**Background**
Tool rooms and training workshops cut gears, flutes, hexagons and hole circles on small hand-operated milling machines. They need to turn the work through exact steps and hold it still for each cut. We want a semi-universal dividing head with a chuck, worked entirely by hand.

**Goals**
- Give every number of equal divisions from 2 to 50. One turn of the work takes 40 turns of the handle, so that published indexing tables apply.
- Give the everyday 2, 3, 4, 6, 8 and 12 divisions quickly, without counting handle turns.
- Set the spindle at any angle from level to upright, readable to one degree.
- Grip and centre round bar of 5 to 35 mm. With the spindle level, 12 mm bar must pass right through.
- Hold the setting under a cutting force of 500 N at the jaws and 20 N m about the spindle.
- Let the user take up wear with ordinary hand tools.

**Constraints**
- Foot within 180 × 110 mm. It bolts to tables with M12 slot bolts and 13 mm alignment keys.
- Centre height 100 mm, to match tailstocks already in use.
- Spindle nose 1 1/2 in × 8 TPI with a Morse taper 2 socket, for customers' own chucks and centres.
- No more than 20 kg complete, so that one person can lift it.
- Works among chips and splashed coolant, oiled by hand.
- 2,000 a year, for the middle of the market: cost matters, but not ahead of a sound spindle.
- The maker machines machine-tool accessories and buys its castings. It has no thread grinder, and its gear hobber can feed only along a gear, not straight into it.

**Design reasoning**

**What the cut asks of the head**

The jaw tips end up 148.5 mm ahead of the tilt axis. There, 500 N makes 500 × 0.1485 = 74 N m about that axis. The 20 N m about the spindle must be held by the drive, a locating pin or a lock. The 100 mm centre height limits everything that swings below the spindle.

**Decisions**

1. **Drive: a single-start worm and 40-tooth wheel.** Indexing every division straight off a plate on the spindle would need no gearing. But a hole 0.05 mm out at 48 mm radius turns the work by 3.6 minutes of arc. Behind 40:1 gearing, the same error at 25.5 mm radius gives 10 seconds. The worm's lead angle is atan(1.25/20) = 3.6°, below the friction angle of about 5.7° at a coefficient of 0.1, so the work should not drive the crank.

2. **Gear size: module 1.25, centres 35 mm.** Module 2 would make the wheel 80 mm across at the pitch line, too big for the 67 mm cavity, and would bring the crank closer to the table. At 25 mm pitch radius the teeth carry 20/0.025 = 800 N. A plain helical wheel suits our hobber but touches the worm at a point. I choose a throated aluminium bronze wheel with line contact and mill its teeth on five axes. It is a dear part.

3. **Three hole plates.** Eighteen circles cover 2 to 50. On one plate, at 3.9 mm spacing, they would reach 91.8 mm radius, yet the worm axis is only 65 mm above the table. Six circles per plate end at 45 mm. On the outer circle the crank's end sweeps 57.3 mm and clears the table by 7.7 mm with the worm in mesh. For seven divisions, 40/7 is five turns and 35 holes on the 49 circle. Two sector arms mark off the holes.

4. **Quick indexing: drop the worm out of mesh.** A 24-hole plate on the spindle gives the everyday divisions, but only if the spindle turns freely. The worm therefore runs in a hub with 3 mm eccentricity. Turning the hub 69.5° lowers the worm 3.4 mm. Its crest is then 27.4 mm from the spindle axis, and the wheel's rim is at 27.0 mm. The same hub sets backlash. A lever, pinion and rack move the locating pin 8 mm. Its taper wedges in the 6 mm hole and takes out the play; 20 N m puts 20/0.048 = 417 N on it.

5. **Tilt: a disc in an open cradle.** Trunnions between two cheeks would be simple. But the 32 mm worm hub lies 37 mm off the tilt axis, so it would need a long curved slot through one cheek. In a cradle the crank side stays open. The body's rib, 70 mm in radius and 60 mm wide, lies in a square groove, so the head drops in from above. Steel wedges then grip its dovetail flanks and draw it onto the groove's floor.

6. **Clamps: two M10 studs, each pulling two wedges.** At 25 N m and a torque factor of 0.2, a stud pulls 25/(0.2 × 0.010) = 12.5 kN. Four lips at 67 mm radius and a friction of 0.1 hold 4 × 12,500 × 0.1 × 0.067 = 335 N m, against 74 N m. The lips then bear an estimated 190 MPa, and a hard pull of 50 N m on the spanner would double that to 380 MPa. Brass bar yields at about 300 MPa at best, and normalised C45 bar of this size is hardly better at 305 MPa. Quenched and tempered, C45 yields at 430 MPa, so the wedges are made of that. The same pull would put 25,000/58 = 431 MPa on a stud. Common class 4.8 rod yields at 320 MPa and class 8.8 at 640 MPa, so the studs are class 8.8. The clamps sit at the rear and underneath, where the rib passes them at every angle on the scale.

7. **Spindle: one taper roller bearing in front, a plain journal behind.** A second roller bearing, 15 mm wide, would leave 10 mm of the 25 mm rear wall, and the lock needs a 16 mm bore there. With 500 N at the jaw tips the journal carries about 500 × 119.5/63.5 = 941 N, or 1.5 MPa over 25 × 25 mm. A needle thrust bearing and split nut behind it draw the taper bearing together. The price is 0.03 mm of journal clearance, worth up to 0.06 mm at the jaw tips.

8. **Lock: a split brass cotter under the rear journal.** An M8 screw draws its halves together, and their hollows wedge on the journal. A screw pressing straight on the journal would mark it.

9. **Plunger: 12 mm stroke.** It lifts the needle 8.5 mm above the hole plate, over the sector arms' washer at 5.8 mm. The spring's rate is 0.5 N/mm. Pressed 8 mm when seated and 20 mm when pulled, it gives 4 to 10 N.

10. **Dirt: running gaps instead of rubbing seals.** A collar runs between the spindle flange and direct plate with 0.25 mm radial gaps. It adds no drag, but it will not stop a direct jet.

**How each family is made**

- Base and swivel body: grey iron GJL-300, sand cast and stress relieved, with 2 to 3 mm of stock on machined faces.
- Backplate and worm hub: grey iron, turned, milled and drilled.
- Spindle, direct pin, pin pinion, needle and worm plug: case-hardening steel, turned, hardened and ground where they run. The spindle's threads stay soft.
- Worm shaft: nitriding steel. With no thread grinder, the thread must survive hardening as cut, and nitriding needs no quench.
- Bearing seat, preload nut, hole plates and direct plate: C45, turned and drilled. The index holes are stock drill sizes.
- Wedges: C45 bar, bought quenched and tempered, turned, tapped and milled, then blackened.
- Lock cotter: brass bar, turned, tapped and milled.
- Crank and sector arms: zinc die castings, with draft and even walls, since 2,000 sets a year can carry the dies.
- Levers, lock screw, wheel nut, crank washer, tilt index, plunger sleeve and grip: free-cutting bar, blackened.
- Worm spacer: aluminium bronze, turned. Plunger spring: coiled from spring wire.
- Pointer, spring clip and crank seat: laser cut; the first two are then bent.
- Bought: the 125 mm three-jaw chuck, bearings, disc spring, key, ball, oilers and standard fasteners. At this volume a scroll chuck is not worth making.

**Putting it together**

1. Fit the oiler, direct pin, disc spring, pinion with its lever, keeper screw and lock cotter to the body.
2. Build bearing, seat, key, wheel and nut onto the spindle. Insert it from the front and screw the seat down.
3. Add the thrust bearing and split nut; tighten until the play goes, then lock. Fit the lock pad and lock screw.
4. Lower the head into the base. Add near wedges, studs, far wedges, nuts and the tilt index.
5. Fit plug, worm, ball, spacer and hub. Set end float at the plug and backlash at the hub.
6. Add the direct plate and pointer, then the hole plate, sector arms, clip and crank with its plunger.
7. Bolt the chuck to its backplate and screw it onto the nose.

**Against the brief**

| Target | Verdict |
|---|---|
| Divisions 2 to 50, 40 turns | Met, with the three plates |
| Everyday divisions without counting | Partly met: quick with 24 holes, once the worm is released; that takes a spanner on two screws, and the backlash must be set again afterwards; the hub needs hand clamps and an adjustable mesh stop, whose room has to be worked out |
| Level to upright, to 1° | Met: −10° to 90°, a mark every degree |
| Bar 5 to 35 mm; 12 mm through | Met: grips 3 to 40 mm, bore 14.5 mm |
| Tilt holds 500 N at the jaws | Met by calculation: 335 N m against 74 N m |
| 20 N m about the spindle | To be tested: the lock is estimated at 23 N m with 100 N on its knob, and depends on friction; nothing but its tightness on the nose keeps the chuck from unscrewing, so the torque to screw it home, or a catch on the backplate, has to be worked out |
| Wear taken up by hand | Partly met: at the thrust nut (with a pin spanner), plug and eccentric hub; the plain journal has no adjustment; would the buyer accept having it bored and bushed in a workshop when worn? |
| Foot 180 × 110 mm, M12 bolts, 13 mm keys | Met: 160 × 91 mm, 13 mm slots and keyway |
| Centre height 100 mm | Met as drawn: 100 mm from foot to spindle axis; the tolerance that the tailstocks need has yet to be settled |
| Nose and Morse taper 2 | Thread and socket met: 38.1 mm at 8 TPI, and 17.78 mm at the taper's mouth; the 39 mm register must still be compared with customers' chucks, and turned smaller if theirs are |
| 20 kg | About 18 kg estimated; to be weighed |
| Chips and coolant | To be tested; if coolant gets past the collar, the spindle needs a rubbing seal there |
| Oiled by hand | Partly met: two ball oilers feed the rear journal, the worm and its shaft; a way for oil to the front bearing has to be worked out |
| Middle-market cost | Not costed; the worm wheel is the main risk, and its milling time must be priced before release |

**Weak spots**

- The tilt has no end stop, so the user must hold the chuck before slackening the nuts. Disc springs under the clamp nuts must carry the head while it is set; their force has to be worked out. Each stud needs a collar to stop its nut backing off, and a pin in its near wedge, or the nut would unscrew it. The collar's place follows from the springs' travel. The pin must stand the spanner's pull against the collar: a 3 mm spring pin shears at 6,320 × 0.005 = 32 N m, short of 50 N m, so its size has to be worked out too.
- Below level, the chuck meets a nut in the front slot at about −5°. Below that, remove the chuck or clamp the foot at its sides.
- The wedges, the studs and the rib's iron flanks, which bear the same pressure as the lips, have yet to be proved at a hard pull on the spanner, 50 N m. Until they are, the nuts must not be pulled past 25 N m.
- The mesh has no stop of its own and is set by feel at the crank.
- The grip passes 10 mm above table level, too little for fingers, so on a wide table the crank must overhang the edge. The worm must go above the spindle, which leaves 100 + 35 − 55 = 80 mm at level and 100 − 55 = 45 mm upright, still enough for fingers; pin, lock, oilways and tilt scale then need new places.

I have yet to draw the clamps' springs, collars and pins, the worm above the spindle, the front bearing's oilway, and the hub's hand clamps and mesh stop. The model that follows lacks them, and they hold up its release.

design.py (build123d, millimetres) builds the pieces and their assembly, and ends with product, the parts list, where each made piece names the folder of its shop programs. Its other words: bodies: what moves as one, the first standing still; joins: how the copies of a body hold; joints: a tree, each at 0 in the pose drawn; stops: copies that meet at the end of a range; couples: gears, screws, belts and cables; springs: their two ends; order: each copy with the way it comes from, and how far; show: about six seconds of the product at work; stands: false if it is held, hung or bolted down; mounted: what a wall, door or bench holds; beside: lies by the product; yearly: how many are made in a year; spec: the ratings, loads, sizes and flows of such a product. Part 1 of 2:

FILE: design.py
"""Semi-universal dividing head, size 0, with a three-jaw scroll chuck."""
from math import acos, asin, atan, cos, degrees, hypot, pi, radians, sin, sqrt, tan

from build123d import *


CUT = Mode.SUBTRACT
UP, DOWN = (Align.CENTER, Align.CENTER, Align.MIN), (Align.CENTER, Align.CENTER, Align.MAX)
FLIP = Rot(180, 0, 0)
ALONG = Rot(0, 90, 0)  # Z runs along the spindle, from the tilt axis to the nose
ACROSS = Rot(90, 0, 0)  # Z runs from the middle plane to the crank side
FAR = Rot(-90, 0, 0)  # Z runs from the middle plane to the lever side
COARSE = {3: 0.5, 4: 0.7, 5: 0.8, 6: 1, 8: 1.25, 10: 1.5}
TAP_DRILL = {3: 2.5, 4: 3.3, 5: 4.2, 6: 5, 8: 6.8, 10: 8.5}
RUN, FIT, SNUG = 0.05, 0.03, 0.02  # easy, close and locating clearances, taken off the shaft
KNURLED = 0.06  # interference of a knurled shank in its reamed hole


def polar(radius, angle):
    return radius * cos(radians(angle)), radius * sin(radians(angle))


def ring(radius, count, z, start=0):
    return [Rot(0, 0, start + 360 * k / count) * Pos(radius, 0, z) for k in range(count)]


def radial(radius, angle, z=0):
    """A place on a rim about Z, facing outward."""
    return Rot(0, 0, angle) * Pos(radius, 0, z) * ALONG


TILT, CRANK_ANGLE, SECTOR_ANGLE, CHUCK_ANGLE = 42, 267, 108, 241

# Base; x = 0 is the tilt axis
BASE_L, BASE_W, BASE_H, FOOT_H, CENTRE_H = 160, 91, 95, 18, 100
BASE_REAR, CRADLE_END, FOOT_FILLET, BASE_EDGE = -86.5, 28, 10, 0.8
BASE_FRONT = BASE_REAR + BASE_L
SLOT_W, SLOT_L, KEYWAY_DEEP = 13, 23, 3  # for M12 table bolts and 13 mm table keys
NUT_ROOM_W, NUT_ROOM_H, NUT_ROOM_L = 48, 34, 29  # over the rear slot, for an M12 washer and an open spanner
NOTCH_D = 43
KEY_TAPS = [Pos(x, 0, KEYWAY_DEEP) * FLIP for x in (-52, 39)], 6, 8

# Swivel body and its dovetail; the origin is where the tilt axis crosses the spindle
BODY_W, CHEEK_R, RIB_R, RIB_W, RIB_LAND, FLANK_ANGLE, FACE = 92, 62, 70, 60, 0.6, 30, 30
SIDE = BODY_W / 2
ROOT_R = 64.5  # the flanks end in a vee
SEAT_R, FLOOR_R, GROOVE_Y = CHEEK_R + 0.3, RIB_R + FIT, RIB_W / 2 + FIT  # the rib lies on the floor of a square groove
CHEEK_EDGE = 0.5
SCALE_FROM, SCALE_TICKS, SCALE_LENGTHS, TICK_DEEP = 90, 101, (9, 10.5, 12), 0.3


def flank(radius):
    """Half the dovetail's width at this radius."""
    return RIB_W / 2 - (RIB_R - RIB_LAND - radius) * tan(radians(FLANK_ANGLE))


def tick_length(count, lengths):
    return lengths[(count % 5 == 0) + (count % 10 == 0)]


RIB = [(0, SIDE), (CHEEK_R - CHEEK_EDGE, SIDE), (CHEEK_R, SIDE - CHEEK_EDGE), (CHEEK_R, flank(2 * ROOT_R - CHEEK_R)), (ROOT_R, flank(ROOT_R)),
       (RIB_R - RIB_LAND, RIB_W / 2), (RIB_R, RIB_W / 2)]
RIB += [(r, -y) for r, y in reversed(RIB)]

# Tilt clamps and tilt index
WEDGE_D, WEDGE_R, WEDGE_ANGLES, WEDGE_SUNK, WEDGE_EDGE = 25, 76.5, (204.5, 278), 2.5, 0.5
WEDGE_L, WEDGE_BORE_L, WEDGE_THREAD, STUD_L, STUD_SUNK, STUD_HOLE = 25, 29.5, 15, 100, 1, 10.2
WEDGE_FACE = BASE_W / 2 - WEDGE_SUNK
CLAMPS = [Pos(0, 0, CENTRE_H) * ACROSS * Rot(0, 0, angle) * Pos(WEDGE_R, 0) for angle in WEDGE_ANGLES]
NEAR_BORES, FAR_BORES = ([place * side * Pos(0, 0, BASE_W / 2) for place in CLAMPS] for side in (Location(), FLIP))
WEDGES, FAR_WEDGES = ([place * Pos(0, 0, -WEDGE_SUNK) for place in bores] for bores in (NEAR_BORES, FAR_BORES))
LIP_Z, TAIL_R, UNDERCUT_R, UNDERCUT_W = flank(ROOT_R + 0.7) - WEDGE_FACE, RIB_R + 0.15, RIB_R + 0.35, 12  # the wedge's dovetail notch
UNDERCUT_Z, UNDERCUT_ARC = flank(UNDERCUT_R) - WEDGE_FACE - UNDERCUT_W / 2, (ROOT_R + RIB_R) / 2 / tan(radians(FLANK_ANGLE)) + UNDERCUT_W / 2
INDEX_L, INDEX_W, INDEX_H, INDEX_CORNER, INDEX_HOLE, INDEX_SEAT = 19, 15, 8.5, 1.5, (-10.5, 7.5), 3.2
INDEX_BORES, INDEX_LINE = [([Pos(*INDEX_HOLE, INDEX_H)], d, INDEX_H - floor) for d, floor in ((5.5, 0), (10, INDEX_SEAT))], 6
INDEX = Pos(-SEAT_R, -SIDE, BASE_H)
INDEX_TAP = [INDEX * Pos(*INDEX_HOLE)], 5, 8

# Spindle; z is the distance ahead of the tilt axis
TAIL, NOSE_END, SHOULDER, SPINDLE_BORE = -65, 72, 50, 14.5  # the bore continues the taper's small end
NOSE_D, NOSE_PITCH, REGISTER_D, REGISTER_L = 38.1, 3.175, 39, 4  # 1 1/2-8 UN nose
MORSE_D, MORSE_TAPER = 17.78, 0.04995  # Morse taper 2 socket
MORSE_L = (MORSE_D - SPINDLE_BORE) / MORSE_TAPER
BEARING_D, BEARING_OD, BEARING_T, BEARING_CUP, BEARING_AT = 35, 62, 18, 14, 20  # 32007
CONE_SEAT_D, CUP_SEAT_D = BEARING_D + 0.01, BEARING_OD - 0.025  # k6 and N7
JOURNAL_D, THRUST_OD, THRUST_T, THRUST_AT = 25, 42, 4, -47  # AXK 2542 between two washers, drawn as one with the fixed washer
FLANGE_D, FLANGE_AT, FLANGE_END, SPIGOT_D = 63, 39, 45, 45
WHEEL_BORE, WHEEL_W, WHEEL_HUB_D, FINE = 32, 12, 42, 1.5
KEY_W, KEY_L, KEY_AT, KEY_DEEP, KEY_HIGH = 5, 16, 5, 3, 2.3  # DIN 6885 A
NUT_THREAD, NUT_D, NUT_L = 30, 45, 10
NUT_NOTCHES = ring(NUT_D / 2, 4, NUT_L), 6, 5
TAIL_THREAD_END, WHEEL_THREAD, NOSE_THREAD_AT = THRUST_AT - 2.5, (-WHEEL_W / 2 - NUT_L - 1, -WHEEL_W / 2 - 2), SHOULDER + REGISTER_L + 5
TAIL_CREST_D = 24.96  # M25 x 1.5, 6g: it passes freely through the rear bearing and centres the thrust washer
PRELOAD_D, PRELOAD_L, PRELOAD_LIP, PRELOAD_SLIT, PRELOAD_SLIT_AT, PRELOAD_R = 42.5, 13, 5.5, 2.5, 5, 16.5  # its rim shields the thrust bearing
PRELOAD_TAP = [Pos(PRELOAD_R, 0, PRELOAD_L)], 4, PRELOAD_LIP
PRELOAD_HOLES = ring(PRELOAD_R, 2, PRELOAD_L, 90), 4, 4
CAVITY_D, CAVITY_FLOOR = 67, -22
SEAT_D, SEAT_END, SEAT_LIP, SEAT_CIRCLE = 85, 37, 3, 37.5
MAZE_GAP, MAZE_W, MAZE_END = 0.25, 1.5, FLANGE_END - 1  # the seat's collar runs between flange and direct plate as a labyrinth
MAZE_ID = FLANGE_D + 2 * MAZE_GAP
MAZE_OD = MAZE_ID + 2 * MAZE_W
SEAT_SCREWS = ring(SEAT_CIRCLE, 3, SEAT_END, 180)
SEAT_BORES = (SEAT_SCREWS, 4.5, SEAT_END - FACE), (SEAT_SCREWS, 7.5, 4)
SEAT_TAPS = [ALONG * place * Pos(0, 0, FACE - SEAT_END) for place in SEAT_SCREWS], 4, 10.5

# Direct plate, its pointer and its pin
DIRECT_D, DIRECT_AT, DIRECT_END, DIRECT_R, DIRECT_HOLE, DIRECT_TICKS = 110, 40, 49, 48, 6, (3, 4, 5)
RIM_TICK_DEEP = 0.15
DIRECT_HOLES = ring(DIRECT_R, 24, DIRECT_END), DIRECT_HOLE, DIRECT_END - DIRECT_AT
DIRECT_SCREWS = ring(27.5, 3, DIRECT_END, 60)
FLANGE_TAPS = [place * Pos(0, 0, FLANGE_END - DIRECT_END) for place in DIRECT_SCREWS], 4, FLANGE_END - FLANGE_AT
POINTER_T, POINTER_PAD, POINTER_W, POINTER_KNEE, POINTER_L, POINTER_BEND, POINTER_R = 1.2, 10, 3, 9.5, 13, 13, 2
POINTER = ACROSS * Rot(0, 0, 71) * Pos(RIB_R, 0, 0) * ALONG * Rot(0, 0, -90)
POINTER_TAP = [POINTER], 4, 8
OILER = ACROSS * radial(RIB_R - 0.2, 111)
OILER_SEAT = [OILER], 8, 8
OILER_HOLES = [OILER * Pos(0, 0, -4) * Rot(lean, 0, 0) * Pos(0, 0, -3) for lean in (27, 0)], 3.5, 48  # to the rear journal and down to the worm
PIN_D, PIN_BACK, PIN_TIP_L, PIN_TIP_D, PIN_STROKE = 10, -8, 7, (6.4, 5), 8
PIN_BORE = [Pos(FACE, 0, DIRECT_R) * ALONG], PIN_D, FACE - PIN_BACK
RACK_MODULE, RACK_TOP, RACK_FROM, RACK_TO, RACK_GAPS = 0.7, 2.5, -4, 19, range(-6, 3)
PINION_TEETH, PINION_SHIFT, PINION_W, PINION_D, PINION_NECK, PINION_X = 11, 0.4, 10, 10, 14, 11
PINION_R = RACK_MODULE * PINION_TEETH / 2
PINION_ADDENDUM = 0.8  # in modules: stub teeth leave a land on the hardened tips
PINION = Pos(PINION_X, 0, DIRECT_R + RACK_TOP - RACK_MODULE + PINION_R + PINION_SHIFT * RACK_MODULE) * FAR
PINION_PILOT_D, PINION_END, PINION_FLOOR = 6, -13, -6.5  # the pilot carries the pinion beyond its teeth
PINION_BORE = [PINION * Pos(0, 0, SIDE)], PINION_D, SIDE - PINION_FLOOR
PINION_PILOT_BORE = [PINION * Pos(0, 0, PINION_FLOOR)], PINION_PILOT_D, PINION_FLOOR - PINION_END + 2
KEEPER_Y, KEEPER_W, KEEPER_D = 20, 4.1, 7.5  # a set screw's dog point in this groove keeps the pinion in
KEEPER_L, KEEPER_THREAD = 12, 8.75
KEEPER = Pos(FACE, KEEPER_Y, PINION.position.Z) * ALONG
KEEPER_TAP = [KEEPER], 6, FACE - PINION_X - 2

# Spindle lock and levers, on the far side
BOSS_D, BOSS_L, LOCK_BOSS_L, LEVER_IN = 20, 18, 31, 7
DISC_OD, DISC_ID, DISC_T, DISC_FREE, DISC_FITTED = 20, 10.2, 0.5, 1.15, 0.85  # DIN 2093 C 20, pressing with about 200 N
LEVER_L, LEVER_D, KNOB_D, LEVER_SEAT = 38, 8, 13, 11
LEVER_HOLE = LEVER_D, LEVER_SEAT + 1.5
PINION_BOSS, LOCK_BOSS = SIDE + DISC_FITTED, SIDE + 2
PINION_LEVER, LOCK_LEVER = radial(BOSS_D / 2, 174, PINION_BOSS + BOSS_L - LEVER_IN), radial(BOSS_D / 2, 90, LOCK_BOSS + LOCK_BOSS_L - LEVER_IN)
LOCK_THREAD, LOCK_TIP, LOCK_THREAD_END, LOCK_GAP = 8, -20, 3, 0.25
COTTER_D, COTTER_L, COTTER_GAP, COTTER_DROP, COTTER_HOLE = 16, 16, 3, 17.5, 8.3  # a split cotter under the rear journal
LOCK = Pos(-34.5, 0, -COTTER_DROP) * FAR
LOCK_BORE = [LOCK * Pos(0, 0, SIDE)], COTTER_D, SIDE - LOCK_TIP + 3

# Worm drive; z is the distance from the middle plane toward the crank
MODULE, WHEEL_TEETH, WORM_D, WORM_L, WORM_CHAMFER, BACKLASH = 1.25, 40, 20, 23, 2.5, 0.12
WORM_LEAD, CENTRES = pi * MODULE, (MODULE * WHEEL_TEETH + WORM_D) / 2
WORM_OD, WORM_ROOT, LEAD_ANGLE = WORM_D + 1.6 * MODULE, WORM_D - 2.5 * MODULE, degrees(atan(MODULE / WORM_D))
WHEEL_R, WHEEL_OD, THROAT_R, HOB_R, HOB_TIP_R = CENTRES - WORM_D / 2, 54, WORM_D / 2 - MODULE, WORM_OD / 2 + 0.15, WORM_OD / 2 + 0.45
WORM_NECK_D, WORM_FLAT, WORM_PHASE = WORM_ROOT - 0.4, WORM_LEAD / 2 - 2.5 * MODULE * tan(radians(20)), (CRANK_ANGLE - TILT) / 360
SHAFT_D, SHAFT_BACK, COLLAR_D, COLLAR_AT, COLLAR_END, BALL_D, BALL_SEAT = 14, -18, 21, 18, 21, 10, 8
HUB_D, HUB_AT, HUB_FLANGE_D, HUB_FACE, HUB_LUG, PILOT_D, PILOT_END = 32, 24, 66, 57, 4, 20, 71
ECCENTRIC, HUB_SCREW_R, HUB_SCREW_ANGLE, HUB_SWING = polar(3, 145), 27, 147, (-10, 69.5)
HUB_SLOT_W, HUB_ROOM_W, SPANNER_BAY_D = 6.1, 13, 23  # an 8 mm open spanner reaches the screws between cheek and hole plate
WORM = Pos(0, 0, -CENTRES) * ACROSS
HUB = WORM * Pos(-ECCENTRIC[0], -ECCENTRIC[1])
HUB_TAPS = [HUB * place for place in ring(HUB_SCREW_R, 2, SIDE, HUB_SCREW_ANGLE)], 5, 12.5
HUB_OILER = radial(HUB_FLANGE_D / 2 - 0.2, 195, (SIDE + HUB_FACE) / 2)
HUB_OILER_SEAT, HUB_OILER_HOLE = ([HUB_OILER], 6, 6), ([HUB_OILER], 3, HUB_FLANGE_D / 2)
PLUG_THREAD, PLUG_D, PLUG_THREAD_L, PLUG_TAP_L, PLUG_HEX = 20, 18.5, 12, 14.5, 8
PLUG_AT = BALL_D - BALL_SEAT - SHAFT_BACK
PLUG = HUB * FLIP
PLUG_LOCK = Pos(FACE, 29, HUB.position.Z) * ALONG  # its key passes through a hole of the direct plate
PLUG_LOCK_TAP = [PLUG_LOCK], 5, FACE - HUB.position.X - PLUG_D / 2 + 2

# Hole plate, sector arms and clip
PLATE_D, PLATE_T, PLATE_HOLE, PLATE_FIRST_R, PLATE_STEP = 95, 5, 3.2, 25.5, 3.9
CIRCLES_A, CIRCLES_B, CIRCLES_C = (15, 16, 17, 18, 19, 20), (21, 23, 27, 29, 31, 33), (37, 39, 41, 43, 47, 49)  # C is fitted
PLATE_FACE, REACH = HUB_FACE + PLATE_T, PLATE_FIRST_R + 5 * PLATE_STEP
PLATE_ROW = CRANK_ANGLE - TILT - 15 * 360 / CIRCLES_C[-1]
PLATE_SCREWS = ring(15.5, 3, PLATE_FACE, 107)
PLATE_TAPS = [Pos(*ECCENTRIC, -PLATE_T) * place for place in PLATE_SCREWS], 4, 6.5
RING_D, RING_T, RING_PLAY, ARM_L, ARM_W, ARM_T, ARM_BEVEL, ARM_TIP, GUSSET_END = 36, 2.5, 0.2, 45, 9.3, 3, 2.8, 12, 26
ARM_SCREW_R, ARM_SCREW_ANGLE, ARM_BOSS_D = 20.5, 22, 9
ARM_HEEL, ARM_RELIEF = 2.5, 0.3  # the washer bridges from the boss's heel to the upper ring
ARM_SCREW = Pos(*polar(ARM_SCREW_R, ARM_SCREW_ANGLE), 2 * RING_T)
CLIP_D, CLIP_T, CLIP_BORE, CLIP_MOUTH, CLIP_FLAT, CLIP_BEND, CLIP_R = 35, 0.5, 17.6, 17.3, 10.5, 6, 2
CLIP_FREE = 5  # the wings are bent this much further than they sit
CLIP_BACK, TAB_W, TAB_H = 13, 10, 4
CLIP_AT = PLATE_FACE + 2 * RING_T + (CLIP_D / 2 - CLIP_FLAT) * tan(radians(CLIP_BEND))
GROOVE_D, GROOVE_W = 17.5, 1.2

# Crank and plunger
CRANK_AT, CRANK_T, CRANK_W, CRANK_SLOT_W, CRANK_SLOT, CRANK_DRAFT = 75, 10, 24.5, 10, (-10.5, 27), 1
CRANK_FACE = CRANK_AT + CRANK_T
FLATS, SHAFT_END = CRANK_SLOT_W - 0.1, CRANK_FACE - 0.5
CRANK_SEAT_D, CRANK_SEAT_T = 24, 1.5  # a steel washer between the shaft's shoulder and the zinc crank
FLATS_AT = CRANK_AT - CRANK_SEAT_T
SHAFT_TAP = [Pos(0, 0, SHAFT_END)], 6, 9
CRANK_WALL = 2.2  # cored from behind
EJECTORS = [(x, y) for x in (-9, 33) for y in (-8.3, 8.3)]
WASHER_D, WASHER_TOP_D, WASHER_T, WASHER_HOLE = 20, 16, 5, 6.6
SLEEVE_D, SLEEVE_SHANK, SLEEVE_BORE, SLEEVE_FLOOR, SLEEVE_END = 14, 12, 9, 119, 122
GRIP_D, GRIP_AT, GRIP_END, KNURL, STROKE = 20, 93, 135, (101, 130), 12
NEEDLE_TIP, NEEDLE_NECK, NEEDLE_END, STOP_D, STEM_D = PLATE_FACE - 3.5, 68, 88, 7, 6
SPRING_D, SPRING_WIRE, SPRING_COILS, SPRING_FREE = 8.6, 0.7, 10, 39
GUIDE_AT, GUIDE_D, GUIDE_L, GUIDE_PROUD = 112, 3, 5, 0.4
GUIDE_SLOT_W, GUIDE_SLOT_AT = 3.2, GUIDE_AT - 0.5  # pulled right out, the pin leaves this slot: the grip revolves, or parks on the sleeve's end
ROLL_PIN, GUIDE_PIN = radial(GRIP_D / 2, 180, 127.5), radial(GRIP_D / 2, 90, GUIDE_AT)
GUIDE_HOLE = [GUIDE_PIN], GUIDE_D - 0.03, (GRIP_D - SLEEVE_D) / 2 + 2

# Bought chuck and its backplate; z = 0 is the chuck's back face
BACKPLATE_AT, CHUCK_AT, BACKPLATE_HUB_D = 60, 69, 54
CHUCK_D, CHUCK_L, CHUCK_BORE = 125, 57, 30
RECESS_D, RECESS_L, BOLTS = 95, 4, ring(54, 3, 0, 30)  # plain chuck 125 mounting, DIN 6350
BACKPLATE_END = CHUCK_AT + RECESS_L - 0.5
BOLT_HOLES = [Pos(0, 0, CHUCK_AT) * place for place in BOLTS], 9, CHUCK_AT - BACKPLATE_AT
BOLT_TAPS = [place * FLIP for place in BOLTS], 8, 13.5
JAW_W, JAW_NECK, JAW_L, JAW_OPEN, JAW_LAND, JAW_PLAY = 16, 8, 51.5, 10, 4, 0.06
SLOT_RIB, SLOT_FLOOR, JAW_FOOT = 50, 42, 45
JAW_STEP, JAW_RISERS, SERRATION_W, SERRATION_DEEP, JAW_RELIEF = 7.5, ((35.5, 40), (19, 25)), 1.5, 0.6, 1
RISER_GROOVE, NOSE_GROOVES = 3.5, (60, 64.5, 69, 73.5)
KEY_AXIS, KEY_D, KEY_MOUTH_D, KEY_FLOOR, KEY_END, KEY_SQUARE, KEY_SOCKET, KEY_LEAD_IN = 21, 21, 24, 48, 61.5, 10, 9, 2.2
KEYS = [radial(0, angle, KEY_AXIS) for angle in (60, 180, 300)]
KEY_BORES = [key * Pos(0, 0, CHUCK_D / 2) for key in KEYS], KEY_D, CHUCK_D / 2 - KEY_FLOOR


# Features, for use inside BuildPart

def steps(start, *lengths, mode=Mode.ADD):
    """Diameters along Z from start, each as (diameter, where it ends)."""
    for d, end in lengths:
        with Locations((0, 0, start)):
            Cylinder(d / 2, end - start, align=UP, mode=mode)
        start = end


def rims(part, *corners):
    """The circular edges about Z at these (diameter, z)."""
    circles = part.edges().filter_by(GeomType.CIRCLE)
    return [e for e in circles for d, z in corners if abs(e.radius - d / 2) + (e.arc_center - Vector(0, 0, z)).length < 1e-3]


def drilled(places, d, depth):
    with Locations(*places):
        Cylinder(d / 2, depth, align=DOWN, mode=CUT)
        Cylinder(d / 2, 0.5, align=UP, mode=CUT)


def tapped(places, size, depth, blind=True):
    drilled(places, size, depth)
    if blind:
        drilled(places, TAP_DRILL[size], depth + 2 * COARSE[size])


def lead_in(places, d, width):
    """A chamfer round the mouth of each hole."""
    with Locations(*places):
        Cone(d / 2, d / 2 + width, width, align=DOWN, mode=CUT)


def oilway(seat, hole):
    places, d, depth = seat
    drilled(*seat)
    with Locations(*[place * Pos(0, 0, -depth) for place in places]):
        Cone(0, d / 2, d / 2 / tan(radians(59)), align=DOWN, mode=CUT)
    drilled(*hole)


def countersunk(places, depth):
    """Holes for ISO 10642 M4."""
    drilled(places, 4.5, depth)
    lead_in(places, 4.5, 2.25)


def vee(plane, depth, length, half_angle=30):
    """A V-groove that runs along the plane's Z, with its point at the origin, open toward the plane's Y."""
    half = depth * tan(radians(half_angle))
    return Solid.extrude(plane * Face(Wire.make_polygon([(0, 0), (half, depth), (-half, depth)])), plane.z_dir * length)


def tooth_gap(module, teeth, backlash, shift=0):
    """The gap between two involute teeth, lying on +X."""
    def involute(a):
        return tan(a) - a

    def point(r, side):
        half = (pi * module / 2 - 2 * shift * module * tan(alpha) + backlash) / (2 * pitch) + involute(acos(min(1, pitch * cos(alpha) / r))) - involute(alpha)
        return polar(r, side * degrees(half))

    alpha, pitch = radians(20), module * teeth / 2
    root, tip = pitch - (1.25 - shift) * module, pitch + (1.1 + shift) * module
    low = root + 0.35 * module
    with BuildSketch() as gap:
        with BuildLine():
            for side in (-1, 1):
                ThreePointArc(point(low, side), point((low + tip) / 2, side), point(tip, side))
            ThreePointArc(point(low, -1), (root, 0), point(low, 1))
            Polyline(point(tip, -1), (tip + module, 0), point(tip, 1))
        make_face()
    return gap.face()


# Base and tilt

def base_outline():
    with BuildSketch() as side:
        Polygon((BASE_REAR, 0), (BASE_FRONT, 0), (BASE_FRONT, FOOT_H), (CRADLE_END, FOOT_H), (CRADLE_END, BASE_H), (BASE_REAR, BASE_H), align=None)
        fillet(side.vertices().sort_by_distance((CRADLE_END, FOOT_H))[0], FOOT_FILLET)
    return side.sketch


def rear_rooms():
    """For the rear table nut and the spindle's tail."""
    with BuildSketch() as rooms:
        with Locations((0, FOOT_H + NUT_ROOM_H / 2)):
            RectangleRounded(NUT_ROOM_W, NUT_ROOM_H, 7.5)
        with Locations((0, CENTRE_H)):
            Circle(NOTCH_D / 2)
    return rooms.sketch


def make_base():
    with BuildPart() as base:
        extrude(Plane.XZ * base_outline(), BASE_W / 2, both=True)
        chamfer(base.faces().filter_by(Axis.Y).edges(), BASE_EDGE)
        with Locations(Pos(0, 0, CENTRE_H) * ACROSS):
            steps(-SIDE, (2 * SEAT_R, -GROOVE_Y), (2 * FLOOR_R, GROOVE_Y), (2 * SEAT_R, SIDE), mode=CUT)
        with BuildSketch(), Locations((BASE_REAR, 0), (BASE_FRONT, 0)):
            SlotOverall(2 * SLOT_L, SLOT_W)
        extrude(amount=FOOT_H, mode=CUT)
        Box(2 * BASE_L, SLOT_W, KEYWAY_DEEP, align=UP, mode=CUT)
        extrude(Plane.YZ.offset(BASE_REAR) * rear_rooms(), NUT_ROOM_L, mode=CUT)
        drilled(NEAR_BORES + FAR_BORES, WEDGE_D, WEDGE_BORE_L)
        lead_in(NEAR_BORES + FAR_BORES, WEDGE_D, WEDGE_EDGE)
        drilled(NEAR_BORES, STUD_HOLE, BASE_W)
        tapped(*INDEX_TAP)
        tapped(*KEY_TAPS)
    return base.part


def make_swivel_body():
    with BuildPart() as body:
        with BuildSketch():
            Polygon(*RIB, align=None)
        revolve(axis=Axis.Y)
        split(bisect_by=Plane.YZ.offset(FACE), keep=Keep.BOTTOM)
        with Locations(ALONG):
            steps(-RIB_R, (NOTCH_D, THRUST_AT), (JOURNAL_D, CAVITY_FLOOR), (CAVITY_D, FACE), mode=CUT)
        lead_in([Pos(CAVITY_FLOOR, 0, 0) * ALONG], JOURNAL_D, 1)
        with Locations(HUB):
            steps(-SIDE, (PLUG_THREAD, PLUG_TAP_L - SIDE), (PLUG_D, -PLUG_AT), (HUB_D, SIDE), mode=CUT)
        for holes in (PIN_BORE, PINION_BORE, PINION_PILOT_BORE, LOCK_BORE):
            drilled(*holes)
        oilway(OILER_SEAT, OILER_HOLES)
        for holes in (SEAT_TAPS, HUB_TAPS, POINTER_TAP):
            tapped(*holes)
        for holes in (KEEPER_TAP, PLUG_LOCK_TAP):
            tapped(*holes, blind=False)
        tick = Plane((CHEEK_R, 0, SIDE - TICK_DEEP), x_dir=(0, -1, 0), z_dir=(-1, 0, 0))
        add([ACROSS * Rot(0, 0, SCALE_FROM + k) * vee(tick, TICK_DEEP, tick_length(k, SCALE_LENGTHS)) for k in range(SCALE_TICKS)], mode=CUT)
    return body.part


def wedge(*bores):
    """Its lip grips the dovetail's flank and draws the rib onto the groove's floor; its tail guides it in the bore. -X points to the tilt axis."""
    with BuildPart() as part:
        steps(-WEDGE_L, (WEDGE_D - RUN, 0))
        chamfer(rims(part, (WEDGE_D - RUN, 0), (WEDGE_D - RUN, -WEDGE_L)), WEDGE_EDGE)
        with Locations((-WEDGE_R, 0, LIP_Z)):
            Cylinder(TAIL_R, WEDGE_L, align=DOWN, mode=CUT)
        with BuildSketch(Plane.XZ), Locations((UNDERCUT_R - WEDGE_R, UNDERCUT_Z)):
            Trapezoid(UNDERCUT_W, WEDGE_D / 4 + 0.5, 90 - FLANK_ANGLE, rotation=90, align=(Align.CENTER, Align.MIN))
        revolve(axis=Axis((0, 0, UNDERCUT_Z + UNDERCUT_ARC), (1, 0, 0)), mode=CUT)
        steps(-WEDGE_L, *bores, mode=CUT)
    return part.part


def make_clamp_wedge():
    return wedge((STUD_HOLE, -WEDGE_THREAD), (10, 0))


def make_far_wedge():
    return wedge((STUD_HOLE, 0))  # under the nut


def make_tilt_index():
    with BuildPart() as block:
        Box(INDEX_L, INDEX_W, INDEX_H, align=(Align.MAX, Align.MIN, Align.MIN))
        chamfer(block.edges().filter_by(Axis.Z).sort_by_distance((0, 0, 0))[0], INDEX_CORNER)
        for holes in INDEX_BORES:
            drilled(*holes)
        add(vee(Plane((0, TICK_DEEP, CENTRE_H - BASE_H), x_dir=(0, 0, -1), z_dir=(-1, 0, 0)), TICK_DEEP, INDEX_LINE), mode=CUT)  # index line
    return block.part


# Spindle

def make_spindle():
    with BuildPart() as spindle:
        steps(TAIL, (TAIL_CREST_D, TAIL_THREAD_END), (JOURNAL_D - FIT, WHEEL_THREAD[0]),
              (NUT_THREAD, WHEEL_THREAD[1]), (NUT_THREAD - 2.5, WHEEL_THREAD[1] + 2.5), (WHEEL_BORE - SNUG, BEARING_AT + 0.5),
              (CONE_SEAT_D, BEARING_AT + BEARING_T), (WHEEL_HUB_D, FLANGE_AT), (FLANGE_D, FLANGE_END), (SPIGOT_D - SNUG, SHOULDER),
              (REGISTER_D - SNUG, SHOULDER + REGISTER_L), (NOSE_D - 4.6, NOSE_THREAD_AT), (NOSE_D, NOSE_END))
        chamfer(rims(spindle, (TAIL_CREST_D, TAIL), (NUT_THREAD, WHEEL_THREAD[0])), 1.2)
        chamfer(rims(spindle, (NOSE_D, NOSE_END)), 2.2)
        chamfer(rims(spindle, (WHEEL_BORE - SNUG, WHEEL_THREAD[1] + 2.5), (CONE_SEAT_D, BEARING_AT + 0.5), (FLANGE_D, FLANGE_END)), 0.5)
        steps(TAIL, (SPINDLE_BORE, NOSE_END), mode=CUT)
        with Locations((0, 0, NOSE_END)):
            Cone(SPINDLE_BORE / 2, MORSE_D / 2, MORSE_L, align=DOWN, mode=CUT)
        with BuildSketch(Plane.YZ.offset(WHEEL_BORE / 2 - KEY_DEEP)), Locations((0, KEY_AT)):
            SlotOverall(KEY_L, KEY_W, rotation=90)
        extrude(amount=KEY_W, mode=CUT)
        tapped(*FLANGE_TAPS, blind=False)
    return spindle.part


def make_bearing_seat():
    with BuildPart() as seat:
        steps(BEARING_AT - SEAT_LIP, (CAVITY_D - RUN, FACE), (SEAT_D, SEAT_END), (MAZE_OD, MAZE_END))
        steps(BEARING_AT - SEAT_LIP, (BEARING_OD - 6, BEARING_AT), (CUP_SEAT_D, SEAT_END), (MAZE_ID, MAZE_END), mode=CUT)
        chamfer(rims(seat, (CAVITY_D - RUN, BEARING_AT - SEAT_LIP), (SEAT_D, SEAT_END), (CUP_SEAT_D, SEAT_END)), 0.5)
        for holes in SEAT_BORES:
            drilled(*holes)
    return seat.part


def wheel_blank():
    with BuildPart() as blank:
        steps(-WHEEL_W / 2, (WHEEL_OD, WHEEL_W / 2), (WHEEL_HUB_D, BEARING_AT))
        steps(-WHEEL_W / 2, (WHEEL_BORE, BEARING_AT), mode=CUT)
        chamfer(rims(blank, (WHEEL_BORE, BEARING_AT)), 0.5)
        Torus(CENTRES, THROAT_R, mode=CUT)
    return blank.part


def wheel_gap(z):
    """The gap that the worm's thread rolls out of the wheel, z from its middle plane, so that they touch along a line across the face."""
    def point(height, side):
        x, slope = WORM_D / 2 - height, side * tan(radians(20))
        radius = hypot(x, z)
        flank_at = side * (WORM_LEAD / 4 + BACKLASH / 2) - slope * (radius - WORM_D / 2) + MODULE / 2 * atan(z / x)
        contact_at = -height / (slope * x / radius + MODULE / 2 * z / radius ** 2)
        return Vector(WHEEL_R + height, contact_at, z).rotate(Axis.Z, degrees((flank_at - contact_at) / WHEEL_R))

    low, high = WORM_D / 2 - sqrt(HOB_R ** 2 - z ** 2), 1.4 * MODULE
    left, right = ([point(low + (high - low) * k / 4, side) for k in range(5)] for side in (-1, 1))
    root = Vector(*polar(CENTRES - sqrt(HOB_TIP_R ** 2 - z ** 2), z / WHEEL_R * LEAD_ANGLE), z)
    with BuildLine() as gap:
        Spline(left)
        Line(left[-1], right[-1])
        Spline(right)
        ThreePointArc(left[0], root, right[0])
    return gap.wire()


def make_worm_wheel():
    gap = Solid.make_loft([wheel_gap(k * (WHEEL_W + 0.4) / 6) for k in range(-3, 4)])
    with BuildPart() as wheel:
        add(wheel_blank())
        Box(WHEEL_BORE / 2 + KEY_HIGH, KEY_W, 2 * BEARING_AT, align=(Align.MIN, Align.CENTER, Align.CENTER), mode=CUT)
        with PolarLocations(0, WHEEL_TEETH, 180 / WHEEL_TEETH):
            add(gap, mode=CUT)
    return wheel.part


def make_wheel_nut():
    with BuildPart() as nut:
        steps(0, (NUT_D, NUT_L))
        steps(0, (NUT_THREAD, NUT_L), mode=CUT)
        chamfer(rims(nut, (NUT_D, NUT_L)), 1)
        drilled(*NUT_NOTCHES)  # for a hook spanner
    return nut.part


def make_preload_nut():
    with BuildPart() as nut:
        steps(0, (PRELOAD_D, PRELOAD_L))
        steps(0, (TAIL_CREST_D, PRELOAD_L), mode=CUT)
        chamfer(rims(nut, (PRELOAD_D, PRELOAD_L)), 0.5)
        with Locations((PRELOAD_SLIT_AT, 0, PRELOAD_L - PRELOAD_LIP)):
            Box(PRELOAD_D, PRELOAD_D, PRELOAD_SLIT, align=(Align.MIN, Align.CENTER, Align.MAX), mode=CUT)  # the set screw jacks this slit open
        tapped(*PRELOAD_TAP, blind=False)
        drilled(*PRELOAD_HOLES)
    return nut.part


def make_direct_plate():
    with BuildPart() as plate:
        steps(DIRECT_AT, (DIRECT_D, DIRECT_END))
        steps(DIRECT_AT, (MAZE_OD + 2 * MAZE_GAP, FLANGE_END), (SPIGOT_D, DIRECT_END), mode=CUT)
        chamfer(rims(plate, (DIRECT_D, DIRECT_END)), 0.8)
        drilled(*DIRECT_HOLES)
        countersunk(DIRECT_SCREWS, DIRECT_END - FLANGE_END)
        tick = Plane((DIRECT_D / 2 - RIM_TICK_DEEP, 0, DIRECT_AT), x_dir=(0, -1, 0), z_dir=(0, 0, 1))
        add([Rot(0, 0, k) * vee(tick, RIM_TICK_DEEP + 0.1, tick_length(k, DIRECT_TICKS)) for k in range(360)], mode=CUT)
    return plate.part


def pointer_outline(bend_allowance=0):
    end = POINTER_KNEE + bend_allowance + POINTER_L
    with BuildSketch() as outline:
        RectangleRounded(POINTER_PAD, POINTER_PAD, 0.6)
        Polygon((0, -POINTER_W / 2), (end - 7, -POINTER_W / 2), (end, -0.3), (end, 0.3), (end - 7, POINTER_W / 2), (0, POINTER_W / 2), align=None)
        Circle(2.25, mode=CUT)
    return outline.sketch


def make_pointer():
    knee = Axis((POINTER_KNEE, 0, -POINTER_R), (0, 1, 0))
    with BuildPart() as pointer:
        extrude(pointer_outline(), POINTER_T)
        tail = split(pointer.part, Plane.YZ.offset(POINTER_KNEE), mode=Mode.PRIVATE)
        split(bisect_by=Plane.YZ.offset(POINTER_KNEE), keep=Keep.BOTTOM)
        revolve(pointer.faces().sort_by(Axis.X)[-1], knee, POINTER_BEND)
        add(tail.rotate(knee, POINTER_BEND))
    return pointer.part


def make_direct_pin():
    """Lies along X with its rack on top, as it does in the body."""
    pitch, line, slope = pi * RACK_MODULE, RACK_TOP - RACK_MODULE, tan(radians(20))
    with BuildPart() as pin:
        with BuildSketch():
            Polygon((PIN_BACK, 0), (FACE + PIN_TIP_L, 0), (FACE + PIN_TIP_L, PIN_TIP_D[1] / 2), (FACE, PIN_TIP_D[0] / 2), (FACE, (PIN_D - FIT) / 2),
                    (PIN_BACK + 1, (PIN_D - FIT) / 2), (PIN_BACK, PIN_D / 2 - 1), align=None)
        revolve(axis=Axis.X)
        with Locations((RACK_FROM, 0, RACK_TOP)):
            Box(RACK_TO - RACK_FROM, PIN_D, PIN_D, align=(Align.MIN, Align.CENTER, Align.MIN), mode=CUT)
        with BuildSketch(Plane.XZ), Locations(*[(PINION_X + k * pitch, line) for k in RACK_GAPS]):
            floor, mouth = (pitch / 4 + BACKLASH / 2 + k * RACK_MODULE * slope for k in (-1.25, 1))
            Polygon((-floor, -1.25 * RACK_MODULE), (floor, -1.25 * RACK_MODULE), (mouth, RACK_MODULE), (-mouth, RACK_MODULE), align=None)
        extrude(amount=PIN_D, both=True, mode=CUT)
    return pin.part


def make_pin_pinion():
    shaft, tip, root = PINION_D - FIT, *(2 * PINION_R + 2 * RACK_MODULE * (PINION_SHIFT + k) for k in (PINION_ADDENDUM, -1.4))
    with BuildPart() as pinion:
        steps(PINION_END, (PINION_PILOT_D - FIT, -PINION_W / 2), (tip, PINION_W / 2), (root, PINION_NECK), (shaft, KEEPER_Y - KEEPER_W / 2),
              (KEEPER_D, KEEPER_Y + KEEPER_W / 2), (shaft, PINION_BOSS), (BOSS_D, PINION_BOSS + BOSS_L))
        chamfer(rims(pinion, (PINION_PILOT_D - FIT, PINION_END)), 0.5)
        chamfer(rims(pinion, (BOSS_D, PINION_BOSS + BOSS_L)), 1)
        with BuildSketch(), PolarLocations(0, PINION_TEETH, 90 + 180 / PINION_TEETH):
            add(tooth_gap(RACK_MODULE, PINION_TEETH, BACKLASH, PINION_SHIFT))
        extrude(amount=PINION_W / 2, both=True, mode=CUT)
        drilled([PINION_LEVER], *LEVER_HOLE)
    return pinion.part


def make_lock_screw():
    with BuildPart() as screw:
        steps(LOCK_TIP, (LOCK_THREAD, LOCK_BOSS), (BOSS_D, LOCK_BOSS + LOCK_BOSS_L))
        chamfer(rims(screw, (LOCK_THREAD, LOCK_TIP), (BOSS_D, LOCK_BOSS + LOCK_BOSS_L)), 1)
        drilled([LOCK_LEVER], *LEVER_HOLE)
    return screw.part


def cotter(end, bore):
    """One half of the spindle lock. Its hollow fits the journal, on which the screw wedges it from the side."""
    with BuildPart() as half:
        steps(COTTER_GAP, (COTTER_D - RUN, end))
        chamfer(rims(half, (COTTER_D - RUN, end)), 0.5)
        steps(COTTER_GAP, (bore, end), mode=CUT)
        with Locations(Pos(0, -COTTER_DROP) * ALONG):
            Cylinder(JOURNAL_D / 2, COTTER_D, mode=CUT)
    return half.part


def make_lock_pad():
    return cotter(LOCK_BOSS - LOCK_GAP, COTTER_HOLE)


def make_lock_cotter():
    return cotter(COTTER_GAP + COTTER_L, LOCK_THREAD)


def make_lever():
    with BuildPart() as lever:
        steps(LEVER_L - KNOB_D, (KNOB_D, LEVER_L))
        fillet(lever.edges().filter_by(GeomType.CIRCLE), KNOB_D / 2 - 0.5)
        steps(-LEVER_SEAT, (LEVER_D + KNURLED, LEVER_L - KNOB_D / 2))
        chamfer(rims(lever, (LEVER_D + KNURLED, -LEVER_SEAT)), 0.7)
    return lever.part


# Worm and crank

def make_worm_shaft():
    mouth = WORM_FLAT / 2 + 2.5 * MODULE * tan(radians(20))
    with BuildSketch(Plane.XZ) as section:
        Polygon((WORM_ROOT / 2, -WORM_FLAT / 2), (WORM_ROOT / 2 + 2.5 * MODULE, -mouth), (WORM_ROOT / 2 + 2.5 * MODULE, mouth), (WORM_ROOT / 2, WORM_FLAT / 2), align=None)
    turn = sweep(section.sketch, Helix(WORM_LEAD, WORM_LEAD, WORM_D / 2), is_frenet=True)
    with BuildPart() as worm:
        steps(SHAFT_BACK, (WORM_NECK_D, -WORM_L / 2), (WORM_OD, WORM_L / 2), (WORM_NECK_D, COLLAR_AT))
        chamfer(rims(worm, (WORM_OD, -WORM_L / 2), (WORM_OD, WORM_L / 2)), WORM_CHAMFER)
        for k in range(-5, 3):
            add(Pos(0, 0, (k + WORM_PHASE) * WORM_LEAD) * turn, mode=CUT)
        steps(COLLAR_AT, (COLLAR_D, COLLAR_END), (SHAFT_D - FIT, SHAFT_END))
        steps(SHAFT_BACK, (BALL_D + 0.1, SHAFT_BACK + BALL_SEAT), mode=CUT)
        with Locations(*[(side * (FLATS + SHAFT_D) / 2, 0, FLATS_AT) for side in (-1, 1)]):
            Box(SHAFT_D, SHAFT_D, SHAFT_END - FLATS_AT, align=UP, mode=CUT)
        tapped(*SHAFT_TAP)
    return worm.part


def make_worm_spacer():
    with BuildPart() as spacer:
        steps(COLLAR_END, (COLLAR_D + 1, HUB_AT - RUN))
        steps(COLLAR_END, (SHAFT_D + 0.2, HUB_AT), mode=CUT)
    return spacer.part


def make_worm_plug():
    with BuildPart() as plug:
        steps(PLUG_AT, (PLUG_D - 0.6, SIDE - PLUG_THREAD_L), (PLUG_THREAD, SIDE))
        chamfer(rims(plug, (PLUG_THREAD, SIDE), (PLUG_THREAD, SIDE - PLUG_THREAD_L)), 1)
        drilled([Pos(0, 0, SIDE)], PLUG_HEX + 0.1, PLUG_HEX + 2)
        with BuildSketch(Plane.XY.offset(SIDE)):
            RegularPolygon((PLUG_HEX + 0.1) / 2, 6, major_radius=False)
        extrude(amount=-PLUG_HEX, mode=CUT)
    return plug.part


def hub_slots(radius, width):
    with BuildSketch() as slots, PolarLocations(0, 2):
        SlotArc(Edge.make_circle(radius, start_angle=HUB_SCREW_ANGLE - HUB_SWING[1], end_angle=HUB_SCREW_ANGLE - HUB_SWING[0]), width)
    return slots.sketch


def hub_rooms():
    """For the screws' heads, with a bay for the spanner where the worm is in mesh and where it is out."""
    with BuildSketch() as rooms:
        add(hub_slots(HUB_SCREW_R + 1, HUB_ROOM_W))
        for swing in (0, HUB_SWING[1]):
            with PolarLocations(HUB_SCREW_R, 2, HUB_SCREW_ANGLE - swing):
                Circle(SPANNER_BAY_D / 2)
    return rooms.sketch


def make_worm_hub():
    with BuildPart() as hub:
        steps(HUB_AT, (HUB_D - FIT, SIDE), (HUB_FLANGE_D, HUB_FACE))
        chamfer(rims(hub, (HUB_D - FIT, HUB_AT)), 1)
        with Locations(ECCENTRIC):
            steps(HUB_FACE, (PILOT_D - RUN, CLIP_AT + CLIP_T - GROOVE_W), (GROOVE_D, CLIP_AT + CLIP_T), (PILOT_D - RUN, PILOT_END))
            steps(HUB_AT, (SHAFT_D, PILOT_END), mode=CUT)
        for outline, floor in ((hub_rooms(), SIDE + HUB_LUG), (hub_slots(HUB_SCREW_R, HUB_SLOT_W), SIDE)):
            extrude(Pos(0, 0, floor) * outline, HUB_FACE - floor, dir=(0, 0, 1), mode=CUT)
        tapped(*PLATE_TAPS)
        oilway(HUB_OILER_SEAT, HUB_OILER_HOLE)
    return hub.part


def plate_holes(circles):
    return [place for k, count in enumerate(circles) for place in ring(PLATE_FIRST_R + k * PLATE_STEP, count, PLATE_FACE, PLATE_ROW)]


def hole_plate(circles):
    with BuildPart() as plate:
        steps(HUB_FACE, (PLATE_D, PLATE_FACE))
        steps(HUB_FACE, (PILOT_D, PLATE_FACE), mode=CUT)
        drilled(plate_holes(circles), PLATE_HOLE, PLATE_T)
        countersunk(PLATE_SCREWS, PLATE_T)
    return plate.part


def make_hole_plate():
    return hole_plate(CIRCLES_C)


def make_spare_plate_a():
    return hole_plate(CIRCLES_A)


def make_spare_plate_b():
    return hole_plate(CIRCLES_B)


def sector_arm(side, ring_at):
    """A ring and a bevelled blade, on the +Y or -Y side of the line where the two blades meet."""
    with BuildPart() as arm:
        with BuildSketch(Plane.YZ.offset(RING_D / 3)):
            Polygon(*[(side * y, z) for y, z in ((RUN, 0), (ARM_W, 0), (ARM_W, 0.8), (ARM_W - ARM_BEVEL, ARM_T), (RUN, ARM_T))], align=None)
        extrude(amount=ARM_L, dir=(1, 0, 0))
        split(bisect_by=Plane((ARM_L, 0, 0), z_dir=(1, side * tan(radians(ARM_TIP)), 0.05)), keep=Keep.BOTTOM)
        for z, end, width in ((ARM_T, GUSSET_END, ARM_W - ARM_BEVEL), (2 * RING_T, GUSSET_END - 3.5, ARM_W / 2)):
            with BuildSketch(Plane.XY.offset(z)):
                Polygon(*[(x, side * y) for x, y in ((RING_D / 3, RUN), (end, RUN), (end - width, width), (RING_D / 3, width))][::side], align=None)
        loft(ruled=True)
        if side > 0:
            with Locations(ARM_SCREW):
                Cone(ARM_BOSS_D / 2 + 0.1, ARM_BOSS_D / 2, 2 * RING_T, align=DOWN)
            with Locations(ARM_SCREW * Rot(0, 0, ARM_SCREW_ANGLE) * Pos(ARM_HEEL, 0)):
                Box(ARM_BOSS_D, ARM_BOSS_D + 2.5, ARM_RELIEF, align=(Align.MAX, Align.CENTER, Align.MAX), mode=CUT)
        steps(RING_T - ring_at, (RING_D + 2 * RING_PLAY, 2 * RING_T - ring_at), mode=CUT)
        steps(ring_at, (RING_D, ring_at + RING_T))
        steps(ring_at, (PILOT_D + RING_PLAY, ring_at + RING_T), mode=CUT)
    return arm.part


def make_lower_sector_arm():
    with BuildPart() as arm:
        add(sector_arm(1, 0))
        tapped([ARM_SCREW], 3, 2 * RING_T, blind=False)
    return arm.part


def make_upper_sector_arm():
    return sector_arm(-1, RING_T)


def clip_outline():
    with BuildSketch() as outline:
        Circle(CLIP_D / 2)
        split(bisect_by=Plane.YZ.offset(-CLIP_BACK))
        Circle(CLIP_BORE / 2, mode=CUT)
        Rectangle(CLIP_D, CLIP_MOUTH, align=(Align.MIN, Align.CENTER), mode=CUT)
    return outline.sketch


def make_spring_clip():
    """A bowed horseshoe: its middle bears in the hub's groove, its wings press on the sector."""
    drop = (CLIP_D - CLIP_FLAT) * tan(radians(CLIP_BEND))
    with BuildPart() as clip:
        with BuildSketch(Plane.YZ):
            bow = [(-CLIP_D, -drop), (-CLIP_FLAT, 0), (CLIP_FLAT, 0), (CLIP_D, -drop)]
            Polygon(*bow, *[(y, z + CLIP_T) for y, z in reversed(bow)], align=None)
        extrude(amount=CLIP_D, both=True)
        extrude(clip_outline(), CLIP_D, both=True, mode=Mode.INTERSECT)
        with BuildSketch(Plane.YZ.offset(-CLIP_BACK)):
            Rectangle(TAB_W, CLIP_T, align=(Align.CENTER, Align.MIN))
        revolve(axis=Axis((-CLIP_BACK, 0, CLIP_T + CLIP_R), (0, 1, 0)), revolution_arc=90)
        extrude(clip.faces().sort_by(Axis.Z)[-1], TAB_H - CLIP_R - CLIP_T)
    return clip.part


def crank_core():
    with BuildPart() as core:
        with BuildSketch():
            SlotCenterPoint(((CRANK_SLOT[0] + REACH) / 2, 0), (REACH, 0), CRANK_W - 2 * CRANK_WALL)
            SlotCenterPoint((sum(CRANK_SLOT) / 2, 0), (CRANK_SLOT[1], 0), CRANK_SLOT_W + 2 * CRANK_WALL, mode=CUT)
            with Locations((REACH, 0)):
                Circle(SLEEVE_SHANK / 2 + 2, mode=CUT)
        extrude(amount=CRANK_T - 3.5, taper=2 * CRANK_DRAFT)
        fillet(core.edges().group_by(Axis.Z)[-1], 0.4)
    return core.part


def crank_casting():
    """The crank as cast, with +X toward the plunger."""
    with BuildPart() as crank:
        with BuildSketch():
            SlotCenterPoint(((CRANK_SLOT[0] + REACH) / 2, 0), (REACH, 0), CRANK_W)
        extrude(amount=CRANK_T, taper=CRANK_DRAFT)
        fillet(crank.edges().group_by(Axis.Z)[-1], 0.8)
        with BuildSketch():
            SlotCenterPoint((sum(CRANK_SLOT) / 2, 0), (CRANK_SLOT[1], 0), CRANK_SLOT_W)
            with Locations((REACH, 0)):
                Circle(SLEEVE_SHANK / 2 - 1.2)
        extrude(amount=CRANK_T, taper=-CRANK_DRAFT, mode=CUT)
        add(crank_core(), mode=CUT)
        drilled([Pos(x, y, CRANK_T) for x, y in EJECTORS], 4, 0.2)
    return crank.part


def make_crank():
    with BuildPart() as crank:
        add(crank_casting())
        drilled([Pos(REACH, 0, CRANK_T)], SLEEVE_SHANK, CRANK_T)
    return crank.part


def make_crank_seat():
    with BuildPart() as seat:
        with BuildSketch():
            Circle(SHAFT_D / 2 + 0.15)
            Rectangle(2 * SHAFT_D, FLATS + 0.3, mode=Mode.INTERSECT)
        hole = extrude(amount=CRANK_SEAT_T, mode=Mode.PRIVATE)
        steps(0, (CRANK_SEAT_D, CRANK_SEAT_T))
        add(hole, mode=CUT)
    return seat.part


def make_crank_washer():
    with BuildPart() as washer:
        steps(0, (WASHER_D, WASHER_T))
        chamfer(rims(washer, (WASHER_D, WASHER_T)), (WASHER_D - WASHER_TOP_D) / 2)
        steps(0, (WASHER_HOLE, WASHER_T), mode=CUT)
    return washer.part

def make_plunger_sleeve():
    with BuildPart() as sleeve:
        steps(CRANK_AT, (SLEEVE_SHANK + KNURLED, CRANK_FACE), (SLEEVE_D - 2 * RUN, SLEEVE_END))
        chamfer(rims(sleeve, (SLEEVE_SHANK + KNURLED, CRANK_AT)), 0.7)
        chamfer(rims(sleeve, (SLEEVE_D - 2 * RUN, SLEEVE_END)), 0.3)
        steps(CRANK_AT, (SLEEVE_BORE, SLEEVE_FLOOR), (STEM_D + 0.1, SLEEVE_END), mode=CUT)
        with BuildSketch(Plane.XZ.offset(0.5 - SLEEVE_BORE / 2)):
            SlotCenterPoint((0, SLEEVE_END), (0, GUIDE_SLOT_AT), GUIDE_SLOT_W)
        extrude(amount=-SLEEVE_D, mode=CUT)
    return sleeve.part


def make_plunger_grip():
    with BuildPart() as grip:
        with Locations((0, 0, GRIP_AT)):
            Cone(SLEEVE_D / 2 + 1, GRIP_D / 2, KNURL[0] - GRIP_AT, align=UP)
        steps(KNURL[0], (GRIP_D, KNURL[1]), (GRIP_D - 1, KNURL[1] + 1.5), (GRIP_D, GRIP_END))
        fillet(rims(grip, (GRIP_D, GRIP_END)), 2)
        steps(GRIP_AT, (SLEEVE_D, SLEEVE_END), (STEM_D, GRIP_END), mode=CUT)
        drilled([ROLL_PIN], 3, GRIP_D)
        drilled(*GUIDE_HOLE)
    return grip.part


def make_needle():
    with BuildPart() as needle:
        steps(NEEDLE_TIP, (PLATE_HOLE - 0.1, NEEDLE_NECK), (SLEEVE_BORE - RUN, NEEDLE_END), (STOP_D, SLEEVE_FLOOR - STROKE), (STEM_D - SNUG, GRIP_END))
        chamfer(rims(needle, (SLEEVE_BORE - RUN, NEEDLE_NECK)), 2.5)
        chamfer(rims(needle, (PLATE_HOLE - 0.1, NEEDLE_TIP), (STEM_D - SNUG, GRIP_END)), 0.4)
        drilled([ROLL_PIN], 3, GRIP_D)
    return needle.part


def make_plunger_spring():
    return washer(SPRING_D - 2 * SPRING_WIRE, SPRING_D, SLEEVE_FLOOR - NEEDLE_END)


# Backplate and chuck

def make_backplate():
    with BuildPart() as plate:
        steps(SHOULDER, (BACKPLATE_HUB_D, BACKPLATE_AT), (CHUCK_D, CHUCK_AT), (RECESS_D - SNUG, BACKPLATE_END))
        steps(SHOULDER, (REGISTER_D, SHOULDER + REGISTER_L + 2), (NOSE_D, BACKPLATE_END), mode=CUT)
        chamfer(rims(plate, (CHUCK_D, BACKPLATE_AT)), 1.5)
        chamfer(rims(plate, (CHUCK_D, CHUCK_AT), (BACKPLATE_HUB_D, SHOULDER), (RECESS_D - SNUG, BACKPLATE_END)), 0.5)
        drilled(*BOLT_HOLES)
    return plate.part


def make_chuck_body():
    """Bought with its jaws and pinions; the scroll and the teeth inside are left undrawn."""
    with BuildPart() as body:
        steps(0, (CHUCK_D, CHUCK_L))
        chamfer(rims(body, (CHUCK_D, CHUCK_L)), 1)
        chamfer(rims(body, (CHUCK_D, 0)), 0.5)
        steps(0, (RECESS_D, RECESS_L), (CHUCK_BORE, CHUCK_L), mode=CUT)
        for width, floor, top in ((JAW_W, SLOT_FLOOR, SLOT_RIB), (JAW_NECK, SLOT_RIB, CHUCK_L)):
            with Locations(*ring(CHUCK_D / 4 + 1, 3, floor)):
                Box(CHUCK_D / 2, width, top - floor, align=UP, mode=CUT)
        drilled(*KEY_BORES)
        lead_in(KEY_BORES[0], KEY_D, (KEY_MOUTH_D - KEY_D) / 2)
        tapped(*BOLT_TAPS)
    return body.part
